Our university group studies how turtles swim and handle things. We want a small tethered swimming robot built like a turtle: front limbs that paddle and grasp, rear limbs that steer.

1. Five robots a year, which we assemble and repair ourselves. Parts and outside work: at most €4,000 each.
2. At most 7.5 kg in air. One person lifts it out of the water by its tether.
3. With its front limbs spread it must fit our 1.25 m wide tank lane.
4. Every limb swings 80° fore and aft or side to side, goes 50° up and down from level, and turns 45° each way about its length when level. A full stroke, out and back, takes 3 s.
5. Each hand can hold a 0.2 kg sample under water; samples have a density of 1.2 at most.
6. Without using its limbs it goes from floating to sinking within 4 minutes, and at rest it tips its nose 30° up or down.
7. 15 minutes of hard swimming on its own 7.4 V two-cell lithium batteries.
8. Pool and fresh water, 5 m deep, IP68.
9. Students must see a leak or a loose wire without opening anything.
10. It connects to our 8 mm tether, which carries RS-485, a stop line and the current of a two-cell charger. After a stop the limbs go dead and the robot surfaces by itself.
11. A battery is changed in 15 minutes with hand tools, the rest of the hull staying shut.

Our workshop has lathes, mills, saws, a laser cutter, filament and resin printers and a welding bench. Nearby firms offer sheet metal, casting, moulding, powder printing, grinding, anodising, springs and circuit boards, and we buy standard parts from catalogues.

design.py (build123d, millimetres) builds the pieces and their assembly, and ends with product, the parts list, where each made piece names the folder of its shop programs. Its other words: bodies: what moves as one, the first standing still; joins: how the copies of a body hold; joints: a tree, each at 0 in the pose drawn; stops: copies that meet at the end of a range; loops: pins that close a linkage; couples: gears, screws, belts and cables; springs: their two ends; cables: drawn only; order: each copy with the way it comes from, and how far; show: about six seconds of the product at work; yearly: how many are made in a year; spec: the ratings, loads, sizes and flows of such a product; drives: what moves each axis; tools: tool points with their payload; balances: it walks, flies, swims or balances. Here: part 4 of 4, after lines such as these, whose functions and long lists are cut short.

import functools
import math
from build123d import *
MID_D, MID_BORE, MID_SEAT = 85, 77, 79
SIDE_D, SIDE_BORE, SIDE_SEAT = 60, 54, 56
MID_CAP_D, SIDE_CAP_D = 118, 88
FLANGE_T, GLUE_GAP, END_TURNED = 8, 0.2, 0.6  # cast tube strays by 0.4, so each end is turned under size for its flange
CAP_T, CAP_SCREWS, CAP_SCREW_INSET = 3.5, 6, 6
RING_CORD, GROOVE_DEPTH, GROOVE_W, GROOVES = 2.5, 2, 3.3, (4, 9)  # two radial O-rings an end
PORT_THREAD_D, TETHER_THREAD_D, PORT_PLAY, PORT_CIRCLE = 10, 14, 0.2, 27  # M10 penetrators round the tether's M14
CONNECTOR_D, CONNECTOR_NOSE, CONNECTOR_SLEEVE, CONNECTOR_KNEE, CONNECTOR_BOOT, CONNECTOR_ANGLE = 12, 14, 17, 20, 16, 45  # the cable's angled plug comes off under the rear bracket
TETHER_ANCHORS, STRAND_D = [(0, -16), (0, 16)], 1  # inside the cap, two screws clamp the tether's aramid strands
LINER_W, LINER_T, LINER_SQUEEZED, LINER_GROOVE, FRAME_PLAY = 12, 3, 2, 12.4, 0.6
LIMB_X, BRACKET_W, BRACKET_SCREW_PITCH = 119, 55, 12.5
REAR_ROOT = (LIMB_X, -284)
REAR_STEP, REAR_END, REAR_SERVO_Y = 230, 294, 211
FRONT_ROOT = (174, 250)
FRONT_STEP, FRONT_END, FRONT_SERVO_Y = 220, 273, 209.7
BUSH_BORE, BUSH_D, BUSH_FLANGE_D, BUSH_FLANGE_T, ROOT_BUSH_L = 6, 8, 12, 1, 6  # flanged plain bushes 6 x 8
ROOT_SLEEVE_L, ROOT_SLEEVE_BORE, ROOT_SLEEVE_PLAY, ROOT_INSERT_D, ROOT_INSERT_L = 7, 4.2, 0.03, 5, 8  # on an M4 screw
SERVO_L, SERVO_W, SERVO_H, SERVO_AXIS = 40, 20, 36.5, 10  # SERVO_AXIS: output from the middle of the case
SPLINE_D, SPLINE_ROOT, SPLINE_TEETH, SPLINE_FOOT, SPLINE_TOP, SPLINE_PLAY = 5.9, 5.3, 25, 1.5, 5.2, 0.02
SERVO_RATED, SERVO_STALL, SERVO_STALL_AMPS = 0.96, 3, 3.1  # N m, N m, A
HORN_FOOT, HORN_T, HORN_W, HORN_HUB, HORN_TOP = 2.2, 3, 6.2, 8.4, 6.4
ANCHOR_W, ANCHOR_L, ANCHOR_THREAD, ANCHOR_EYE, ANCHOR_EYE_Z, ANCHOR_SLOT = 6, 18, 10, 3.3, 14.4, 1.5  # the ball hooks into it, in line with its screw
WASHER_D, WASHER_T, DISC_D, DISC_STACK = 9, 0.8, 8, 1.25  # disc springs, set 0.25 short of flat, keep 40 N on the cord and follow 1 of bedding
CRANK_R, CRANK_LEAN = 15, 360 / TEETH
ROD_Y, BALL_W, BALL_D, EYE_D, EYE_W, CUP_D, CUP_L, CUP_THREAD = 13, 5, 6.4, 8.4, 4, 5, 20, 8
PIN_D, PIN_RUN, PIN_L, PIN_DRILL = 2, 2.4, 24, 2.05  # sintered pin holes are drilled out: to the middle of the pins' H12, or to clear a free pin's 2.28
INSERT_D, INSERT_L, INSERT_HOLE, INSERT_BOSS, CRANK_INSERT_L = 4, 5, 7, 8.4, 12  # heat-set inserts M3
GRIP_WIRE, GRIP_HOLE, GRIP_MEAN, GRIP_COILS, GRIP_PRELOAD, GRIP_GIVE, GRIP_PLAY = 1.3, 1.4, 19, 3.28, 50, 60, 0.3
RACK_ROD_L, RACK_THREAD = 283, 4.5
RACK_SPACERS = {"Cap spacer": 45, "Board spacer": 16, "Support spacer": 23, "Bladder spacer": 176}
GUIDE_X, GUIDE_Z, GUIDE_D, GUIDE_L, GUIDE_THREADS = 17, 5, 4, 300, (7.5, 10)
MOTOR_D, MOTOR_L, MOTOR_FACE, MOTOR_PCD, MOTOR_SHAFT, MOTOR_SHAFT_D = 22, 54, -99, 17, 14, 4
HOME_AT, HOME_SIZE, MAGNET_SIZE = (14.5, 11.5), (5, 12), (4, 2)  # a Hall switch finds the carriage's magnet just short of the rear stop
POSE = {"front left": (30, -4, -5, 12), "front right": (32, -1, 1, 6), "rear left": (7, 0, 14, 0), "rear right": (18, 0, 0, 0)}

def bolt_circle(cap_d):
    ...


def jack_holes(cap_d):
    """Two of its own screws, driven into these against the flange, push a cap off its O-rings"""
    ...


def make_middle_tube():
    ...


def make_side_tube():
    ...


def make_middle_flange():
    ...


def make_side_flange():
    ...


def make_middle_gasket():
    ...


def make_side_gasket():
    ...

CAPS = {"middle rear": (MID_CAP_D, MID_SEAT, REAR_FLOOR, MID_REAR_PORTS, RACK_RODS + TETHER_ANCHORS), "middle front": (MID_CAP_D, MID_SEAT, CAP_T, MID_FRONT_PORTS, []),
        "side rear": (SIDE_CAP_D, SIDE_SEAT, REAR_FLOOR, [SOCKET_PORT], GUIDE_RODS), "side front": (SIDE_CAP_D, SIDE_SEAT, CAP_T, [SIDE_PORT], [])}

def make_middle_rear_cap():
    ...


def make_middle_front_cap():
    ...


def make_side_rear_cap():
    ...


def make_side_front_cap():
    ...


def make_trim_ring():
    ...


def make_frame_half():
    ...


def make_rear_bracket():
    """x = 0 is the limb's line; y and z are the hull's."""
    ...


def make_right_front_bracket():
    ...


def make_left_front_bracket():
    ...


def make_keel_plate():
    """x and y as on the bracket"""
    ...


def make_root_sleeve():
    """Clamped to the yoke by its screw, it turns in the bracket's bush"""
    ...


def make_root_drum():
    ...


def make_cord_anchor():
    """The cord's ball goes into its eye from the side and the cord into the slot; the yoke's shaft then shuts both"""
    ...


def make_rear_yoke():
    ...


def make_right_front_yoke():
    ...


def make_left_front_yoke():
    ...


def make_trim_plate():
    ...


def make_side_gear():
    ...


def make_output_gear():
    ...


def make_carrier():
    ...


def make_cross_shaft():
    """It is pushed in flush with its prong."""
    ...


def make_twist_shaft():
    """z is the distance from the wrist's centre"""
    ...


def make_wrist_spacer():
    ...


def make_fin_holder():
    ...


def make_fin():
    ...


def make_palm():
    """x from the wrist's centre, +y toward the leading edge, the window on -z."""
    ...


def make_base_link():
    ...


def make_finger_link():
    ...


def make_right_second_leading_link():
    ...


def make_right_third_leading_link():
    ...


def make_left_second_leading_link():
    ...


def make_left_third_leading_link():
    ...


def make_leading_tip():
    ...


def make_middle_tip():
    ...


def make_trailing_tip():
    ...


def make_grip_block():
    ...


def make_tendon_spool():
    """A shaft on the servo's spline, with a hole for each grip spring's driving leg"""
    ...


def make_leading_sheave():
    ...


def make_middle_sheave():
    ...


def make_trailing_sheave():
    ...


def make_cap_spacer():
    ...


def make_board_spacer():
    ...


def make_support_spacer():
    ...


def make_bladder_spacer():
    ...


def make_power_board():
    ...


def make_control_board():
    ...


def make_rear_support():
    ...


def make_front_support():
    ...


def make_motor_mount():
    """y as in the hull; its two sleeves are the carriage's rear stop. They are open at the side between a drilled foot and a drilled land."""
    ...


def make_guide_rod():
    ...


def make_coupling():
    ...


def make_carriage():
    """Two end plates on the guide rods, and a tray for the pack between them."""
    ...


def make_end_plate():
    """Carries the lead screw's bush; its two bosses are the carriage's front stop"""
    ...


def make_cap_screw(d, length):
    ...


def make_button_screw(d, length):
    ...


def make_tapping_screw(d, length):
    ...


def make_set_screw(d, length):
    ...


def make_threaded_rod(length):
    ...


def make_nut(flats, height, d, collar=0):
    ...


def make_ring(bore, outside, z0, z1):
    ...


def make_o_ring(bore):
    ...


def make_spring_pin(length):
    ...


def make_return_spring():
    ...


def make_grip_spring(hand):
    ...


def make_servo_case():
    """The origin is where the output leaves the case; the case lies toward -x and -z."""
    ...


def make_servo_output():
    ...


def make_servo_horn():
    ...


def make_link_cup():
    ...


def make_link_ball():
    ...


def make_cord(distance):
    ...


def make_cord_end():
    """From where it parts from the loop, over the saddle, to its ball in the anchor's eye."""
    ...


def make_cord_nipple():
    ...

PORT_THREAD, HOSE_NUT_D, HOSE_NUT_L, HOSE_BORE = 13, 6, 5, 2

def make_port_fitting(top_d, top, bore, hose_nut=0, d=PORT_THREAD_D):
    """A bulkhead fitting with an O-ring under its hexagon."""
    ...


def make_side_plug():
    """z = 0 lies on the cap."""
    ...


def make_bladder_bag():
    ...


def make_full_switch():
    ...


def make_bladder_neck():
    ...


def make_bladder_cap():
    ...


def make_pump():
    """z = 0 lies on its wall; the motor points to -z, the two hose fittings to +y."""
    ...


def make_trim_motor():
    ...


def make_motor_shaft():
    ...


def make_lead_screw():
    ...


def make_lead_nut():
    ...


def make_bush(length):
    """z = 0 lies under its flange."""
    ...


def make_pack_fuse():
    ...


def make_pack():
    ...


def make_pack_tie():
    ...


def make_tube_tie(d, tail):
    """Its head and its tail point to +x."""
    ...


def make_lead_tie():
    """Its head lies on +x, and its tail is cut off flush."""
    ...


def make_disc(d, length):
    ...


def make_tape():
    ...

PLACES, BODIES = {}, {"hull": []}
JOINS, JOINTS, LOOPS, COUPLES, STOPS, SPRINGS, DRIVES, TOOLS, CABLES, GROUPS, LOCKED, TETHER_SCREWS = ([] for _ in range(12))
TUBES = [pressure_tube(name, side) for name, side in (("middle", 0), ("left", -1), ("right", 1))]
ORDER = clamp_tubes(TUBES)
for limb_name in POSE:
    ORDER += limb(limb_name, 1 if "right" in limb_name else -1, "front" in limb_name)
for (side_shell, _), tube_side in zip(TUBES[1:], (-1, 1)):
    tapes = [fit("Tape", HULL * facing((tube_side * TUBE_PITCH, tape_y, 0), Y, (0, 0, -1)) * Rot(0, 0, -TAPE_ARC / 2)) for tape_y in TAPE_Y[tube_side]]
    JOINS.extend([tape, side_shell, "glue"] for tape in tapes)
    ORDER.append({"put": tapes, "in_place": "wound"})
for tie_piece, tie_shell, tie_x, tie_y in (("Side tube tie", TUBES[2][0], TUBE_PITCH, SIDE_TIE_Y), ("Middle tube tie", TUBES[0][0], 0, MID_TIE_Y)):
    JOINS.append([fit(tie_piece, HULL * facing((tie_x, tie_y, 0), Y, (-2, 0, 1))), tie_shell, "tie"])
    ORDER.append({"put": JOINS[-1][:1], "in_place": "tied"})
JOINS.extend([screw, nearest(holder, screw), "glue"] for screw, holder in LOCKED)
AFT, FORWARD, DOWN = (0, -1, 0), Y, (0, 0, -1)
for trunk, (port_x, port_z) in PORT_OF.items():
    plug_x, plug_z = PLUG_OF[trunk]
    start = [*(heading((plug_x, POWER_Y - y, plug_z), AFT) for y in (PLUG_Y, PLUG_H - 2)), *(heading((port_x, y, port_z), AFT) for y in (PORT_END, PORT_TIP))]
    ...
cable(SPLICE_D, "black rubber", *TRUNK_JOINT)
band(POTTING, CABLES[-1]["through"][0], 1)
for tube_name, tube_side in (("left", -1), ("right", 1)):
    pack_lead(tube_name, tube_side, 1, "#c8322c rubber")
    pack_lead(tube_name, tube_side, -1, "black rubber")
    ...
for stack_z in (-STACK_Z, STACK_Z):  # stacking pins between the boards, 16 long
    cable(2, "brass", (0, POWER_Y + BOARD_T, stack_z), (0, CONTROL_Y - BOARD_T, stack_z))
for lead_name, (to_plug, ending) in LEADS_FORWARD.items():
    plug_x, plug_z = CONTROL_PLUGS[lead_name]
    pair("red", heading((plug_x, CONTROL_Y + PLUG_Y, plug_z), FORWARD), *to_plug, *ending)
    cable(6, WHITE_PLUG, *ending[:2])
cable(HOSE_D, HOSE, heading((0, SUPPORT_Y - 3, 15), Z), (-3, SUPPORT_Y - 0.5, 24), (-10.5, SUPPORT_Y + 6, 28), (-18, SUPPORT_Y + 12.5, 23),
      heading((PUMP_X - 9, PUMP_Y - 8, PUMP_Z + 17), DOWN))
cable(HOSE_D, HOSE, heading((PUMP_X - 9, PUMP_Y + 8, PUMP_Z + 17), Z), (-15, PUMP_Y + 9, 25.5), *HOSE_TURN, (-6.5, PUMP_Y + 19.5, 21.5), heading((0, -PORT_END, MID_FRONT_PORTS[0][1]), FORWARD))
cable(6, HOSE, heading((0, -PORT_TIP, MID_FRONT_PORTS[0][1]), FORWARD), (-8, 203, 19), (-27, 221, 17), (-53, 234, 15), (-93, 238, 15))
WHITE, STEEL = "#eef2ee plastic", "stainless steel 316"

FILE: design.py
MADE = {
    "Middle tube": ("acrylic", "clear"), "Side tube": ("acrylic", "clear"), "Middle flange": ("acrylic", "clear"), "Side flange": ("acrylic", "clear"),
    "Middle gasket": ("foam", "black rubber"), "Side gasket": ("foam", "black rubber"),
    **{name: ("aluminium 6061-T6", "aluminium") for name in ("Middle rear cap", "Middle front cap", "Side rear cap", "Side front cap", "Root drum", "Tendon spool", "Coupling", "Guide rod")},
    **{name: ("aluminium 6063-T6", "aluminium") for name in RACK_SPACERS},
    "Trim ring": ("aluminium 6061-T6", "#5d6a78 anodised aluminium"), "Trim plate": ("mild steel S235", "#544840 paint"),
    **{name: ("PA12", WHITE) for name in (
        "Frame half", "Rear bracket", "Left front bracket", "Right front bracket", "Rear yoke", "Left front yoke", "Right front yoke", "Carrier", "Output gear", "Fin holder",
        "Palm", "Base link", "Finger link", "Left second leading link", "Right second leading link", "Left third leading link", "Right third leading link",
        "Leading tip", "Middle tip", "Trailing tip", "Leading sheave", "Middle sheave", "Trailing sheave", "Rear support", "Front support", "Motor mount", "Carriage", "End plate")},
    "Side gear": ("PA12", "#7d858e plastic"), "Wrist spacer": ("acetal (POM)", "#5a6066 plastic"),
    **{name: (STEEL, "stainless steel") for name in ("Cross shaft", "Twist shaft", "Cord anchor", "Root sleeve", "Keel plate")},  # the bar is cold-drawn
    "Fin": ("PP", "#c3dae4 plastic"), "Grip block": ("foam", "#a5a8ac plastic"), "Power board": ("FR4", "black plastic"), "Control board": ("FR4", "black plastic"),
}


def thread(male, d, pitch, start, end):
    return {"male": male, "d": d, "pitch": pitch, "from": list(start), "to": list(end)}


def unit(name, material, finish, grams, *threads, **more):
    return {"bought": name, "material": material, "finish": finish, "grams": grams, **({"threads": list(threads)} if threads else {}), **more}


def planned_threads():
    """Threads that the shop cuts."""
    listed = {f"{size} flange": [thread(False, 3, 0.5, (x, y, 0), (x, y, FLANGE_T)) for x, y in bolt_circle(d)] for size, d in (("Middle", MID_CAP_D), ("Side", SIDE_CAP_D))}
    for name, (d, _, floor, _, rods) in CAPS.items():
        listed[f"{name.capitalize()} cap"] = [*(thread(False, 3, 0.5, (x, y, CAP_T - floor), (x, y, CAP_T - floor + RACK_THREAD + 0.75)) for x, y in rods),
                                              *(thread(False, 3, 0.5, (x, y, CAP_T), (x, y, 0)) for x, y in jack_holes(d))]
    listed["Cord anchor"] = [thread(False, 4, 0.7, (0, 0, 0), (0, 0, ANCHOR_THREAD))]
    listed["Guide rod"] = [thread(True, 3, 0.5, (0, 0, -GUIDE_THREADS[0]), (0, 0, -1)), thread(True, 3, 0.5, (0, 0, GUIDE_L + 1), (0, 0, GUIDE_L + GUIDE_THREADS[1]))]
    return listed


SERVO = "waterproof digital servo 40 x 20, 7.4 V, 3 N m stall, 3.1 A, 270 deg, steel gears, stall cut-out, IP68"
BALL_LINK, BLADDER_UNIT = "ball link M3, aluminium body with captive stainless ball, 20 long", "ballast bladder, TPU soft flask 300 ml with neck, and cap with compression fitting and brass M3 insert"
MOTOR_UNIT, SCREW_UNIT = "planetary gear motor 22 mm, 7.4 V 0.4 A, 210 rpm, 0.06 N m, with magnetic encoder", "lead screw Tr6 x 2, 228 long, with flanged brass nut"
SPRING_WIRE = "stainless spring steel 301"
PORT = thread(True, PORT_THREAD_D, 1, (0, 0, 0), (0, 0, -PORT_THREAD))
STANDARD = {
    "Screw M3x10": "ISO4762 M3x10", "Screw M3x12": "ISO4762 M3x12", "Screw M3x16": "ISO4762 M3x16", "Screw M3x20": "ISO4762 M3x20", "Screw M2.5x6": "ISO4762 M2.5x6",
    "Button screw M3x6": "ISO7380 M3x6", "Button screw M3x12": "ISO7380 M3x12", "Button screw M3x16": "ISO7380 M3x16",
    "Button screw M3x30": "ISO7380 M3x30", "Button screw M4x12": "ISO7380 M4x12",
    "Tapping screw 2.9x9.5": "TAPPING 2.9x9.5", "Tapping screw 3.5x9.5": "TAPPING 3.5x9.5",
    "Set screw M3x4": "ISO4026 M3x4", "Lock nut M3": "ISO10511 M3", "Washer M3": "ISO7089 M3", "Washer M4": "ISO7089 M4",
    "Rack rod": f"ROD M3x{RACK_ROD_L}", "Push rod 21": "ROD M3x21", "Push rod 26": "ROD M3x26", "Push rod 50": "ROD M3x50",
}
BOUGHT = {
    **{name: {"bought": size, "material": STEEL, "finish": "stainless steel"} for name, size in STANDARD.items()},
    "Insert M3": {"bought": f"INSERT M3x{INSERT_L}"}, "Insert M3 long": {"bought": f"INSERT M3x{CRANK_INSERT_L}"}, "Insert M4": {"bought": f"INSERT M4x{ROOT_INSERT_L}"},
    "Tension screw": unit("button head screw M4 x 12 to ISO 7380, with a nylon locking patch", STEEL, "stainless steel", 1.5, thread(True, 4, 0.7, (0, 0, 0), (0, 0, -12))),
    "Disc springs": unit("five disc springs DIN 2093 C, 8 x 4.2 x 0.2, stacked in turn: 2.25 free, 1.25 and 40 N as fitted", SPRING_WIRE, "stainless steel", 0.3),
    "Return spring": unit("torsion spring, wire 0.6, 6.8 outside, 4.9 coils, 0.22 N mm a degree, legs 11 long, fitted with 40 degrees of preload", SPRING_WIRE, "stainless steel", 0.26, flexible=True),
    **{f"{hand} grip spring": unit(f"torsion spring, {coil}-hand, wire {GRIP_WIRE}, {GRIP_MEAN + GRIP_WIRE} outside when free, {GRIP_COILS} coils, 2.38 N mm a degree, legs inward, "
                                   f"fitted with {GRIP_PRELOAD} degrees of preload", SPRING_WIRE, "stainless steel", 2.1) for hand, coil in (("Left", "right"), ("Right", "left"))},
    "Set screw M4x8": {"bought": "ISO4026 M4x8", "material": "PA6", "finish": "black plastic"},  # steel would craze the tube
    "Middle O-ring": {"bought": f"ORING {MID_SEAT - 2 * GROOVE_DEPTH}x{RING_CORD}", "material": "rubber NBR", "finish": "black rubber"},
    "Side O-ring": {"bought": f"ORING {SIDE_SEAT - 2 * GROOVE_DEPTH}x{RING_CORD}", "material": "rubber NBR", "finish": "black rubber"},
    **{f"Spring pin 2x{n}": unit(f"coiled spring pin ISO 8751 2 x {n}, light duty, stainless", SPRING_WIRE, "stainless steel", round(0.012 * n, 2)) for n in (16, 20, PIN_L)},
    "Servo case": unit(SERVO, "aluminium", "black plastic", 62),
    "Servo output": unit(SERVO, "stainless steel 303", "stainless steel", 1.5, thread(False, 3, 0.5, (0, 0, SPLINE_TOP), (0, 0, -1))),
    "Servo horn": unit("aluminium servo arm, 25-tooth spline, M3 hole at 15", "aluminium 6061-T6", "aluminium", 1.2,
                       thread(False, 3, 0.5, (CRANK_R, 0, HORN_FOOT), (CRANK_R, 0, HORN_FOOT + HORN_T))),
    "Ball link cup": unit(BALL_LINK, "aluminium 6061-T6", "black anodised aluminium", 0.9, thread(False, 3, 0.5, (CUP_L, 0, 0), (CUP_L - CUP_THREAD - 2, 0, 0))),
    "Ball link ball": unit(BALL_LINK, "stainless steel 303", "stainless steel", 0.7),
    **{f"{end} cord": unit(f"wire rope 7 x 19, stainless, 1.2 mm over its nylon coat, 600 N, pre-stretched, made to length with its three fittings, {end.lower()} root loop",
                           STEEL, "black plastic", 1.6, flexible=True) for end in ("Front", "Rear")},
    "Cord end": unit("the root rope's free end, with a 3 mm ball swaged on its bare wires, 500 N", STEEL, "black plastic", 0.3, flexible=True),
    "Cord nipple": unit("barrel nipple 5 x 5, stainless, swaged on the root rope's bare wires, 500 N", STEEL, "stainless steel", 0.7),
    **{f"{size} liner": unit(f"self-adhesive closed-cell EPDM sponge strip 12 x 3, firm, {math.pi * (d + LINER_T):.0f} long", "foam", "black rubber", round(d / 50, 1))
       for size, d in (("Middle", MID_D), ("Side", SIDE_D))},
    "Side socket": unit("sealed bulkhead socket M14 with O-ring, 2 x 25 A and 7 x 2 A, IP68, with leads", "aluminium", "black anodised aluminium", 12,
                        thread(True, TETHER_THREAD_D, 1, (0, 0, 0), (0, 0, -PORT_THREAD)), thread(True, CONNECTOR_D, 1, (0, 0, CONNECTOR_NOSE), (0, 0, CONNECTOR_NOSE - 8))),
    "Side plug": unit("sealed angled plug with locking sleeve, 2 x 25 A and 7 x 2 A, IP68, moulded on its 6 mm cable", "aluminium", "black plastic", 9,
                      thread(False, CONNECTOR_D, 1, (0, 0, CONNECTOR_NOSE - 8), (0, 0, CONNECTOR_NOSE))),
    "Cable penetrator": unit("cable gland M10 (penetrator), IP68, with O-ring and seal for 6 mm cable", "aluminium", "aluminium", 6, PORT),
    "Tether penetrator": unit("cable gland M14 (penetrator), IP68, with O-ring and seal for 8 mm cable", "aluminium", "aluminium", 10,
                              thread(True, TETHER_THREAD_D, 1, (0, 0, 0), (0, 0, -PORT_THREAD))),
    "Vent plug": unit("vent plug M10 with O-ring and relief valve, opens outward at 0.7 bar", "aluminium", "aluminium", 7, PORT),
    "Depth sensor": unit("pressure sensor 2 bar, I2C, 3.3 V, in an M10 bulkhead with O-ring", "aluminium", "aluminium", 7, PORT),
    "Main switch": unit("sealed rotary switch 5 A in an M10 bulkhead with O-ring", "aluminium", "aluminium", 9, PORT),
    "Hose bulkhead": unit("bulkhead fitting M10 with O-ring, push-in 6 mm outside, compression 4 mm inside", "brass", "nickel", 14,
                          thread(True, PORT_THREAD_D, 1, (0, 0, 0), (0, 0, HOSE_NUT_L - PORT_THREAD))),
    "Port nut": unit("bulkhead nut M10 x 1, 14 across flats", "aluminium", "aluminium", 1, thread(False, PORT_THREAD_D, 1, (0, 0, 0), (0, 0, 4))),
    "Tether nut": unit("bulkhead nut M14 x 1, 18 across flats", "aluminium", "aluminium", 1.4, thread(False, TETHER_THREAD_D, 1, (0, 0, 0), (0, 0, 4))),
    "Bladder bag": unit(BLADDER_UNIT, "TPU", "#1668d0 plastic", 14), "Bladder neck": unit(BLADDER_UNIT, "PP", WHITE, 2),
    "Bladder cap": unit(BLADDER_UNIT, "PP", "#1c2a44 plastic", 2, thread(False, 3, 0.5, (0, 0, 0), (0, -5.5, 0))),
    "Full switch": unit("sealed microswitch 2 A, normally closed, with long lever and leads, M3 holes 13 apart", "PBT-GF30", "black plastic", 2),
    "Home sensor": unit("Hall switch 3.3 V, potted in a 5 x 12 sleeve, with lead", "PBT-GF30", "black plastic", 0.5), "Home magnet": {"bought": "MAGNET 4x2"},
    "Pump": unit("reversible peristaltic pump 7.4 V 3 W, 100 ml/min, 1 bar, compression fittings for 4 x 2 hose", "PA6", "black plastic", 70),
    "Trim motor": unit(MOTOR_UNIT, "steel", "grey zinc steel", 78, *(thread(False, 2.5, 0.45, (s * MOTOR_PCD / 2, 0, 0), (s * MOTOR_PCD / 2, 0, -4)) for s in (-1, 1))),
    "Trim motor shaft": unit(MOTOR_UNIT, "steel C45", "steel", 2),
    "Lead screw": unit(SCREW_UNIT, "stainless steel 304", "stainless steel", 40), "Lead screw nut": unit(SCREW_UNIT, "brass", "brass", 6),
    "Lead screw bush": unit("flanged plain bush 6 x 8 x 4, flange 12, plastic", "filled pa6 with solid lubricant", "dark grey plastic", 0.22),
    "Pivot bush": unit("flanged plain bush 6 x 8 x 6, flange 12, plastic", "filled pa6 with solid lubricant", "dark grey plastic", 0.28),
    "Battery pack": unit("lithium polymer battery, 2 cells, 7.4 V 2200 mAh 25C, with 25 A protection and balancing board, thermistor and plugs", "lithium polymer", "black plastic", 125),
    "Pack fuse": unit("mini blade fuse 25 A 32 V in an in-line holder", "PA6", "black plastic", 3),
    "Pack tie": unit("cable tie 3.6 x 140, nylon, 180 N", "PA6", "black plastic", 0.6, flexible=True),
    "Side tube tie": unit("cable tie 3.6 x 200, nylon, 180 N", "PA6", "black plastic", 0.9, flexible=True),
    "Middle tube tie": unit("cable tie 3.6 x 300, natural nylon, 180 N", "PA6", "clear", 1.3, flexible=True),
    "Servo lead tie": unit("cable tie 2.5 x 100, natural nylon, 80 N", "PA6", WHITE, 0.1, flexible=True),
    "Tape": unit("self-adhesive clear PVC tape 19 mm, two layers", "PVC", "clear", 1.2, flexible=True),  # the wires in the tube show through it
}


def cord_run(root, servo_y):
    return math.hypot(root[0] - LIMB_X - SERVO_AXIS, root[1] - servo_y)


def stroke(sweep, bend, twist, trim):
    """The four limbs at these angles from straight, left and right alike, with the fingers stiff on their stops; the fins beat against the hands."""
    move = {"left trim": trim, "right trim": trim}
    for name, (root0, bend0, twist0, curl0) in POSE.items():
        side, front = 1 if "right" in name else -1, "front" in name
        move |= {f"{name} root": (sweep if front else 25 - sweep / 2) - root0, f"{name} bend": (bend if front else -bend) - bend0, f"{name} twist": side * twist - twist0}
        move |= {f"{name} curl": -curl0} if front else {}
    return move


GRASP = {f"front {side} curl": 110 - POSE[f"front {side}"][3] for side in ("left", "right")}
OPEN = dict.fromkeys(GRASP, 0)

if __name__ == "__main__":
    def copies(name, shape):
        return [place * shape for place in PLACES[name]]

    assembly = Compound(children=[
        *copies("Middle tube", make_middle_tube()),  # Middle tube
        *copies("Side tube", make_side_tube()),  # Side tube
        *copies("Middle flange", make_middle_flange()),  # Middle flange
        *copies("Side flange", make_side_flange()),  # Side flange
        *copies("Middle gasket", make_middle_gasket()),  # Middle gasket
        *copies("Side gasket", make_side_gasket()),  # Side gasket
        *copies("Middle rear cap", make_middle_rear_cap()),  # Middle rear cap
        *copies("Middle front cap", make_middle_front_cap()),  # Middle front cap
        *copies("Side rear cap", make_side_rear_cap()),  # Side rear cap
        *copies("Side front cap", make_side_front_cap()),  # Side front cap
        *copies("Root drum", make_root_drum()),  # Root drum
        *copies("Tendon spool", make_tendon_spool()),  # Tendon spool
        *copies("Coupling", make_coupling()),  # Coupling
        *copies("Guide rod", make_guide_rod()),  # Guide rod
        *copies("Cap spacer", make_cap_spacer()),  # Cap spacer
        *copies("Board spacer", make_board_spacer()),  # Board spacer
        *copies("Support spacer", make_support_spacer()),  # Support spacer
        *copies("Bladder spacer", make_bladder_spacer()),  # Bladder spacer
        *copies("Trim ring", make_trim_ring()),  # Trim ring
        *copies("Trim plate", make_trim_plate()),  # Trim plate
        *copies("Frame half", make_frame_half()),  # Frame half
        *copies("Rear bracket", make_rear_bracket()),  # Rear bracket
        *copies("Left front bracket", make_left_front_bracket()),  # Left front bracket
        *copies("Right front bracket", make_right_front_bracket()),  # Right front bracket
        *copies("Rear yoke", make_rear_yoke()),  # Rear yoke
        *copies("Left front yoke", make_left_front_yoke()),  # Left front yoke
        *copies("Right front yoke", make_right_front_yoke()),  # Right front yoke
        *copies("Carrier", make_carrier()),  # Carrier
        *copies("Output gear", make_output_gear()),  # Output gear
        *copies("Fin holder", make_fin_holder()),  # Fin holder
        *copies("Palm", make_palm()),  # Palm
        *copies("Base link", make_base_link()),  # Base link
        *copies("Finger link", make_finger_link()),  # Finger link
        *copies("Left second leading link", make_left_second_leading_link()),  # Left second leading link
        *copies("Right second leading link", make_right_second_leading_link()),  # Right second leading link
        *copies("Left third leading link", make_left_third_leading_link()),  # Left third leading link
        *copies("Right third leading link", make_right_third_leading_link()),  # Right third leading link
        *copies("Leading tip", make_leading_tip()),  # Leading tip
        *copies("Middle tip", make_middle_tip()),  # Middle tip
        *copies("Trailing tip", make_trailing_tip()),  # Trailing tip
        *copies("Leading sheave", make_leading_sheave()),  # Leading sheave
        *copies("Middle sheave", make_middle_sheave()),  # Middle sheave
        *copies("Trailing sheave", make_trailing_sheave()),  # Trailing sheave
        *copies("Rear support", make_rear_support()),  # Rear support
        *copies("Front support", make_front_support()),  # Front support
        *copies("Motor mount", make_motor_mount()),  # Motor mount
        *copies("Carriage", make_carriage()),  # Carriage
        *copies("End plate", make_end_plate()),  # End plate
        *copies("Side gear", make_side_gear()),  # Side gear
        *copies("Wrist spacer", make_wrist_spacer()),  # Wrist spacer
        *copies("Cross shaft", make_cross_shaft()),  # Cross shaft
        *copies("Twist shaft", make_twist_shaft()),  # Twist shaft
        *copies("Cord anchor", make_cord_anchor()),  # Cord anchor
        *copies("Root sleeve", make_root_sleeve()),  # Root sleeve
        *copies("Keel plate", make_keel_plate()),  # Keel plate
        *copies("Fin", make_fin()),  # Fin
        *copies("Grip block", make_grip_block()),  # Grip block
        *copies("Power board", make_power_board()),  # Power board
        *copies("Control board", make_control_board()),  # Control board
        *copies("Screw M3x10", make_cap_screw(3, 10)),  # Screw M3x10
        *copies("Screw M3x12", make_cap_screw(3, 12)),  # Screw M3x12
        *copies("Screw M3x16", make_cap_screw(3, 16)),  # Screw M3x16
        *copies("Screw M3x20", make_cap_screw(3, 20)),  # Screw M3x20
        *copies("Screw M2.5x6", make_cap_screw(2.5, 6)),  # Screw M2.5x6
        *copies("Button screw M3x6", make_button_screw(3, 6)),  # Button screw M3x6
        *copies("Button screw M3x12", make_button_screw(3, 12)),  # Button screw M3x12
        *copies("Button screw M3x16", make_button_screw(3, 16)),  # Button screw M3x16
        *copies("Button screw M3x30", make_button_screw(3, 30)),  # Button screw M3x30
        *copies("Button screw M4x12", make_button_screw(4, 12)),  # Button screw M4x12
        *copies("Tapping screw 2.9x9.5", make_tapping_screw(2.9, 9.5)),  # Tapping screw 2.9x9.5
        *copies("Tapping screw 3.5x9.5", make_tapping_screw(3.5, 9.5)),  # Tapping screw 3.5x9.5
        *copies("Set screw M3x4", make_set_screw(3, 4)),  # Set screw M3x4
        *copies("Lock nut M3", make_nut(5.5, 2.4, 3, 1.6)),  # Lock nut M3
        *copies("Washer M3", make_ring(3.2, 7, 0, 0.5)),  # Washer M3
        *copies("Washer M4", make_ring(4.3, WASHER_D, 0, WASHER_T)),  # Washer M4
        *copies("Disc springs", make_ring(4.2, DISC_D, 0, DISC_STACK)),  # Disc springs
        *copies("Tension screw", make_button_screw(4, 12)),  # Tension screw
        *copies("Rack rod", make_threaded_rod(RACK_ROD_L)),  # Rack rod
        *copies("Push rod 21", make_threaded_rod(21)),  # Push rod 21
        *copies("Push rod 26", make_threaded_rod(26)),  # Push rod 26
        *copies("Push rod 50", make_threaded_rod(50)),  # Push rod 50
        *copies("Insert M3", make_ring(3, INSERT_D, -INSERT_L, 0)),  # Insert M3
        *copies("Insert M3 long", make_ring(3, INSERT_D, -CRANK_INSERT_L, 0)),  # Insert M3 long

        *copies("Insert M4", make_ring(4, ROOT_INSERT_D, -ROOT_INSERT_L, 0)),  # Insert M4
        *copies("Return spring", make_return_spring()),  # Return spring
        *copies("Left grip spring", make_grip_spring(1)),  # Left grip spring
        *copies("Right grip spring", make_grip_spring(-1)),  # Right grip spring
        *copies("Set screw M4x8", make_set_screw(4, 8)),  # Set screw M4x8
        *copies("Middle O-ring", make_o_ring(MID_SEAT - 2 * GROOVE_DEPTH)),  # Middle O-ring
        *copies("Side O-ring", make_o_ring(SIDE_SEAT - 2 * GROOVE_DEPTH)),  # Side O-ring
        *copies("Spring pin 2x16", make_spring_pin(16)),  # Spring pin 2x16
        *copies("Spring pin 2x20", make_spring_pin(20)),  # Spring pin 2x20
        *copies("Spring pin 2x24", make_spring_pin(24)),  # Spring pin 2x24
        *copies("Servo case", make_servo_case()),  # Servo case
        *copies("Servo output", make_servo_output()),  # Servo output
        *copies("Servo horn", make_servo_horn()),  # Servo horn
        *copies("Ball link cup", make_link_cup()),  # Ball link cup
        *copies("Ball link ball", make_link_ball()),  # Ball link ball
        *copies("Front cord", make_cord(cord_run(FRONT_ROOT, FRONT_SERVO_Y))),  # Front cord
        *copies("Rear cord", make_cord(cord_run(REAR_ROOT, -REAR_SERVO_Y))),  # Rear cord
        *copies("Cord end", make_cord_end()),  # Cord end
        *copies("Cord nipple", make_cord_nipple()),  # Cord nipple
        *copies("Middle liner", make_ring(MID_D, MID_D + 2 * LINER_T, -LINER_W / 2, LINER_W / 2)),  # Middle liner
        *copies("Side liner", make_ring(SIDE_D, SIDE_D + 2 * LINER_T, -LINER_W / 2, LINER_W / 2)),  # Side liner
        *copies("Side socket", make_port_fitting(CONNECTOR_D, CONNECTOR_NOSE, 0, d=TETHER_THREAD_D)),  # Side socket
        *copies("Side plug", make_side_plug()),  # Side plug
        *copies("Cable penetrator", make_port_fitting(11, 15, 6.1)),  # Cable penetrator
        *copies("Tether penetrator", make_port_fitting(15, 15, 8.1, d=TETHER_THREAD_D)),  # Tether penetrator
        *copies("Vent plug", make_port_fitting(11, 9, 0)),  # Vent plug
        *copies("Depth sensor", make_port_fitting(12, 7, 0)),  # Depth sensor
        *copies("Main switch", make_port_fitting(13, 12, 0)),  # Main switch
        *copies("Hose bulkhead", make_port_fitting(11, 15, HOSE_BORE, HOSE_NUT_L)),  # Hose bulkhead
        *copies("Port nut", make_nut(PORT_THREAD_D + 4, 4, PORT_THREAD_D)),  # Port nut
        *copies("Tether nut", make_nut(TETHER_THREAD_D + 4, 4, TETHER_THREAD_D)),  # Tether nut
        *copies("Bladder bag", make_bladder_bag()),  # Bladder bag
        *copies("Bladder neck", make_bladder_neck()),  # Bladder neck
        *copies("Bladder cap", make_bladder_cap()),  # Bladder cap
        *copies("Full switch", make_full_switch()),  # Full switch
        *copies("Home sensor", make_disc(*HOME_SIZE)),  # Home sensor
        *copies("Home magnet", make_disc(*MAGNET_SIZE)),  # Home magnet
        *copies("Pump", make_pump()),  # Pump
        *copies("Trim motor", make_trim_motor()),  # Trim motor
        *copies("Trim motor shaft", make_motor_shaft()),  # Trim motor shaft
        *copies("Lead screw", make_lead_screw()),  # Lead screw
        *copies("Lead screw nut", make_lead_nut()),  # Lead screw nut
        *copies("Lead screw bush", make_bush(4)),  # Lead screw bush
        *copies("Pivot bush", make_bush(ROOT_BUSH_L)),  # Pivot bush
        *copies("Battery pack", make_pack()),  # Battery pack
        *copies("Pack fuse", make_pack_fuse()),  # Pack fuse
        *copies("Pack tie", make_pack_tie()),  # Pack tie
        *copies("Side tube tie", make_tube_tie(SIDE_D, 18)),  # Side tube tie
        *copies("Middle tube tie", make_tube_tie(MID_D, 18)),  # Middle tube tie
        *copies("Servo lead tie", make_lead_tie()),  # Servo lead tie
        *copies("Tape", make_tape()),  # Tape
    ])

product = {
    "name": "Turtle swimming robot with grasping front limbs",
    "yearly": 5,
    "pieces": {**{name: {"folder": name.lower().replace(" ", "_"), "material": material, "finish": finish} | ({"threads": planned_threads()[name]} if name in planned_threads() else {})
                  for name, (material, finish) in MADE.items()}, **BOUGHT},
    "bodies": BODIES,
    "joins": JOINS,
    "joints": JOINTS,
    "loops": LOOPS,
    "couples": COUPLES,
    "stops": STOPS,
    "springs": SPRINGS,
    "drives": DRIVES,
    "tools": TOOLS,
    "balances": True,
    # Supply: two 2S packs, one in each side tube, in parallel: 7.4 V, 4.4 Ah, each behind a 25 A fuse and a 25 A sealed plug; 2 x 1.5 mm2 in each side cable to J1 and J2 of the power board.
    # Charging: a 2S charger (2 A, 8.4 V) at the tether's dry end, through J7, a 3 A fuse and two MOSFETs, which the controller shuts if a pack is warm or full.
    # Standing rail: 7.4 V behind the main switch, by a diode from the packs (2 A fuse) or by another from the charger, which so wakes the controller even with both packs cut out.
    #   It feeds the pump and the 3.3 V regulator (0.3 A). The controller reads the packs' voltage on the drive rail; on a low pack it surfaces and turns the limbs off.
    # Drive rail: 7.4 V behind two MOSFETs on the power board: 14 A at rated load, 43 A with all servos stalled (22 A a pack). A 3 A fuse guards the trim motors.
    # Limbs: each has a 15 A high-side switch that bears its stall (12.4 A front, 9.3 A rear) and shuts by itself on a short or when hot. The controller reads each limb's current
    #   (ADS1015), backs a stalled limb off within a second, and resets the switches; no fuse lies in a limb's branch.
    # Stop: the main switch and the stop button at the tether's dry end lie in series in the gate line; either cuts limbs and trim. After a stop the controller only empties the bladder.
    # 14 servos (3.1 A stall, own encoders, no brakes): PWM from the PCA9685; 4 x 0.5 and 4 x 0.14 mm2 in each limb's cable, a core to a contact (J3 to J6), then a lead from its splice.
    # 2 trim motors (0.4 A, limited to 0.7) with encoders and home sensors, and the packs' thermistors: a DRV8848 and the controller's inputs, 7 x 0.14 mm2 in each side cable (J10, J11).
    # Ballast pump (0.4 A): a second DRV8848, own lead; the full switch breaks it for filling only. The air pressure in the tube, up 0.3 bar when full, tells the fill.
    # Depth, air pressure, inertial and current sensors: I2C. Leak probe: pads on the control board. Tether: RS-485 (J7), clamped by an SM712 array where it enters the control board.
    "cables": CABLES,
    "order": GROUPS + ORDER,
    "show": [
        {"move": stroke(-10, -30, 20, 7), "seconds": 1},
        {"move": stroke(45, 12, -30, 14), "seconds": 1},
        {"move": stroke(-10, -30, 20, 21), "seconds": 1},
        {"move": stroke(45, 12, -30, 14), "seconds": 1},
        {"move": stroke(-35, -15, 25, 7), "seconds": 1},
        {"move": GRASP | {"left trim": 0, "right trim": 0}, "seconds": 1},
        {"move": OPEN, "seconds": 0.7},
    ],
    "spec": {"grams": 6700, "volts": 7.4, "ip": 68,  # the mass is an estimate: it displaces 6.9 litres, so it has 200 g of lift with its bladder empty and dives with 100 g
             "loads": [*({"joint": f"{end} right {joint}", "newton_metres": SERVO_RATED} for end in ("front", "rear") for joint in ("root", "bend")),
                       {"on": "Tether penetrator-1", "newtons": 70, "way": list(AFT)},  # it is lifted out by its tether, whose strands bear on the gland's end
                       *({"on": screw, "newtons": 35, "way": [0, 0, -z / abs(z)]} for screw, (_, z) in zip(TETHER_SCREWS, TETHER_ANCHORS))]},
}
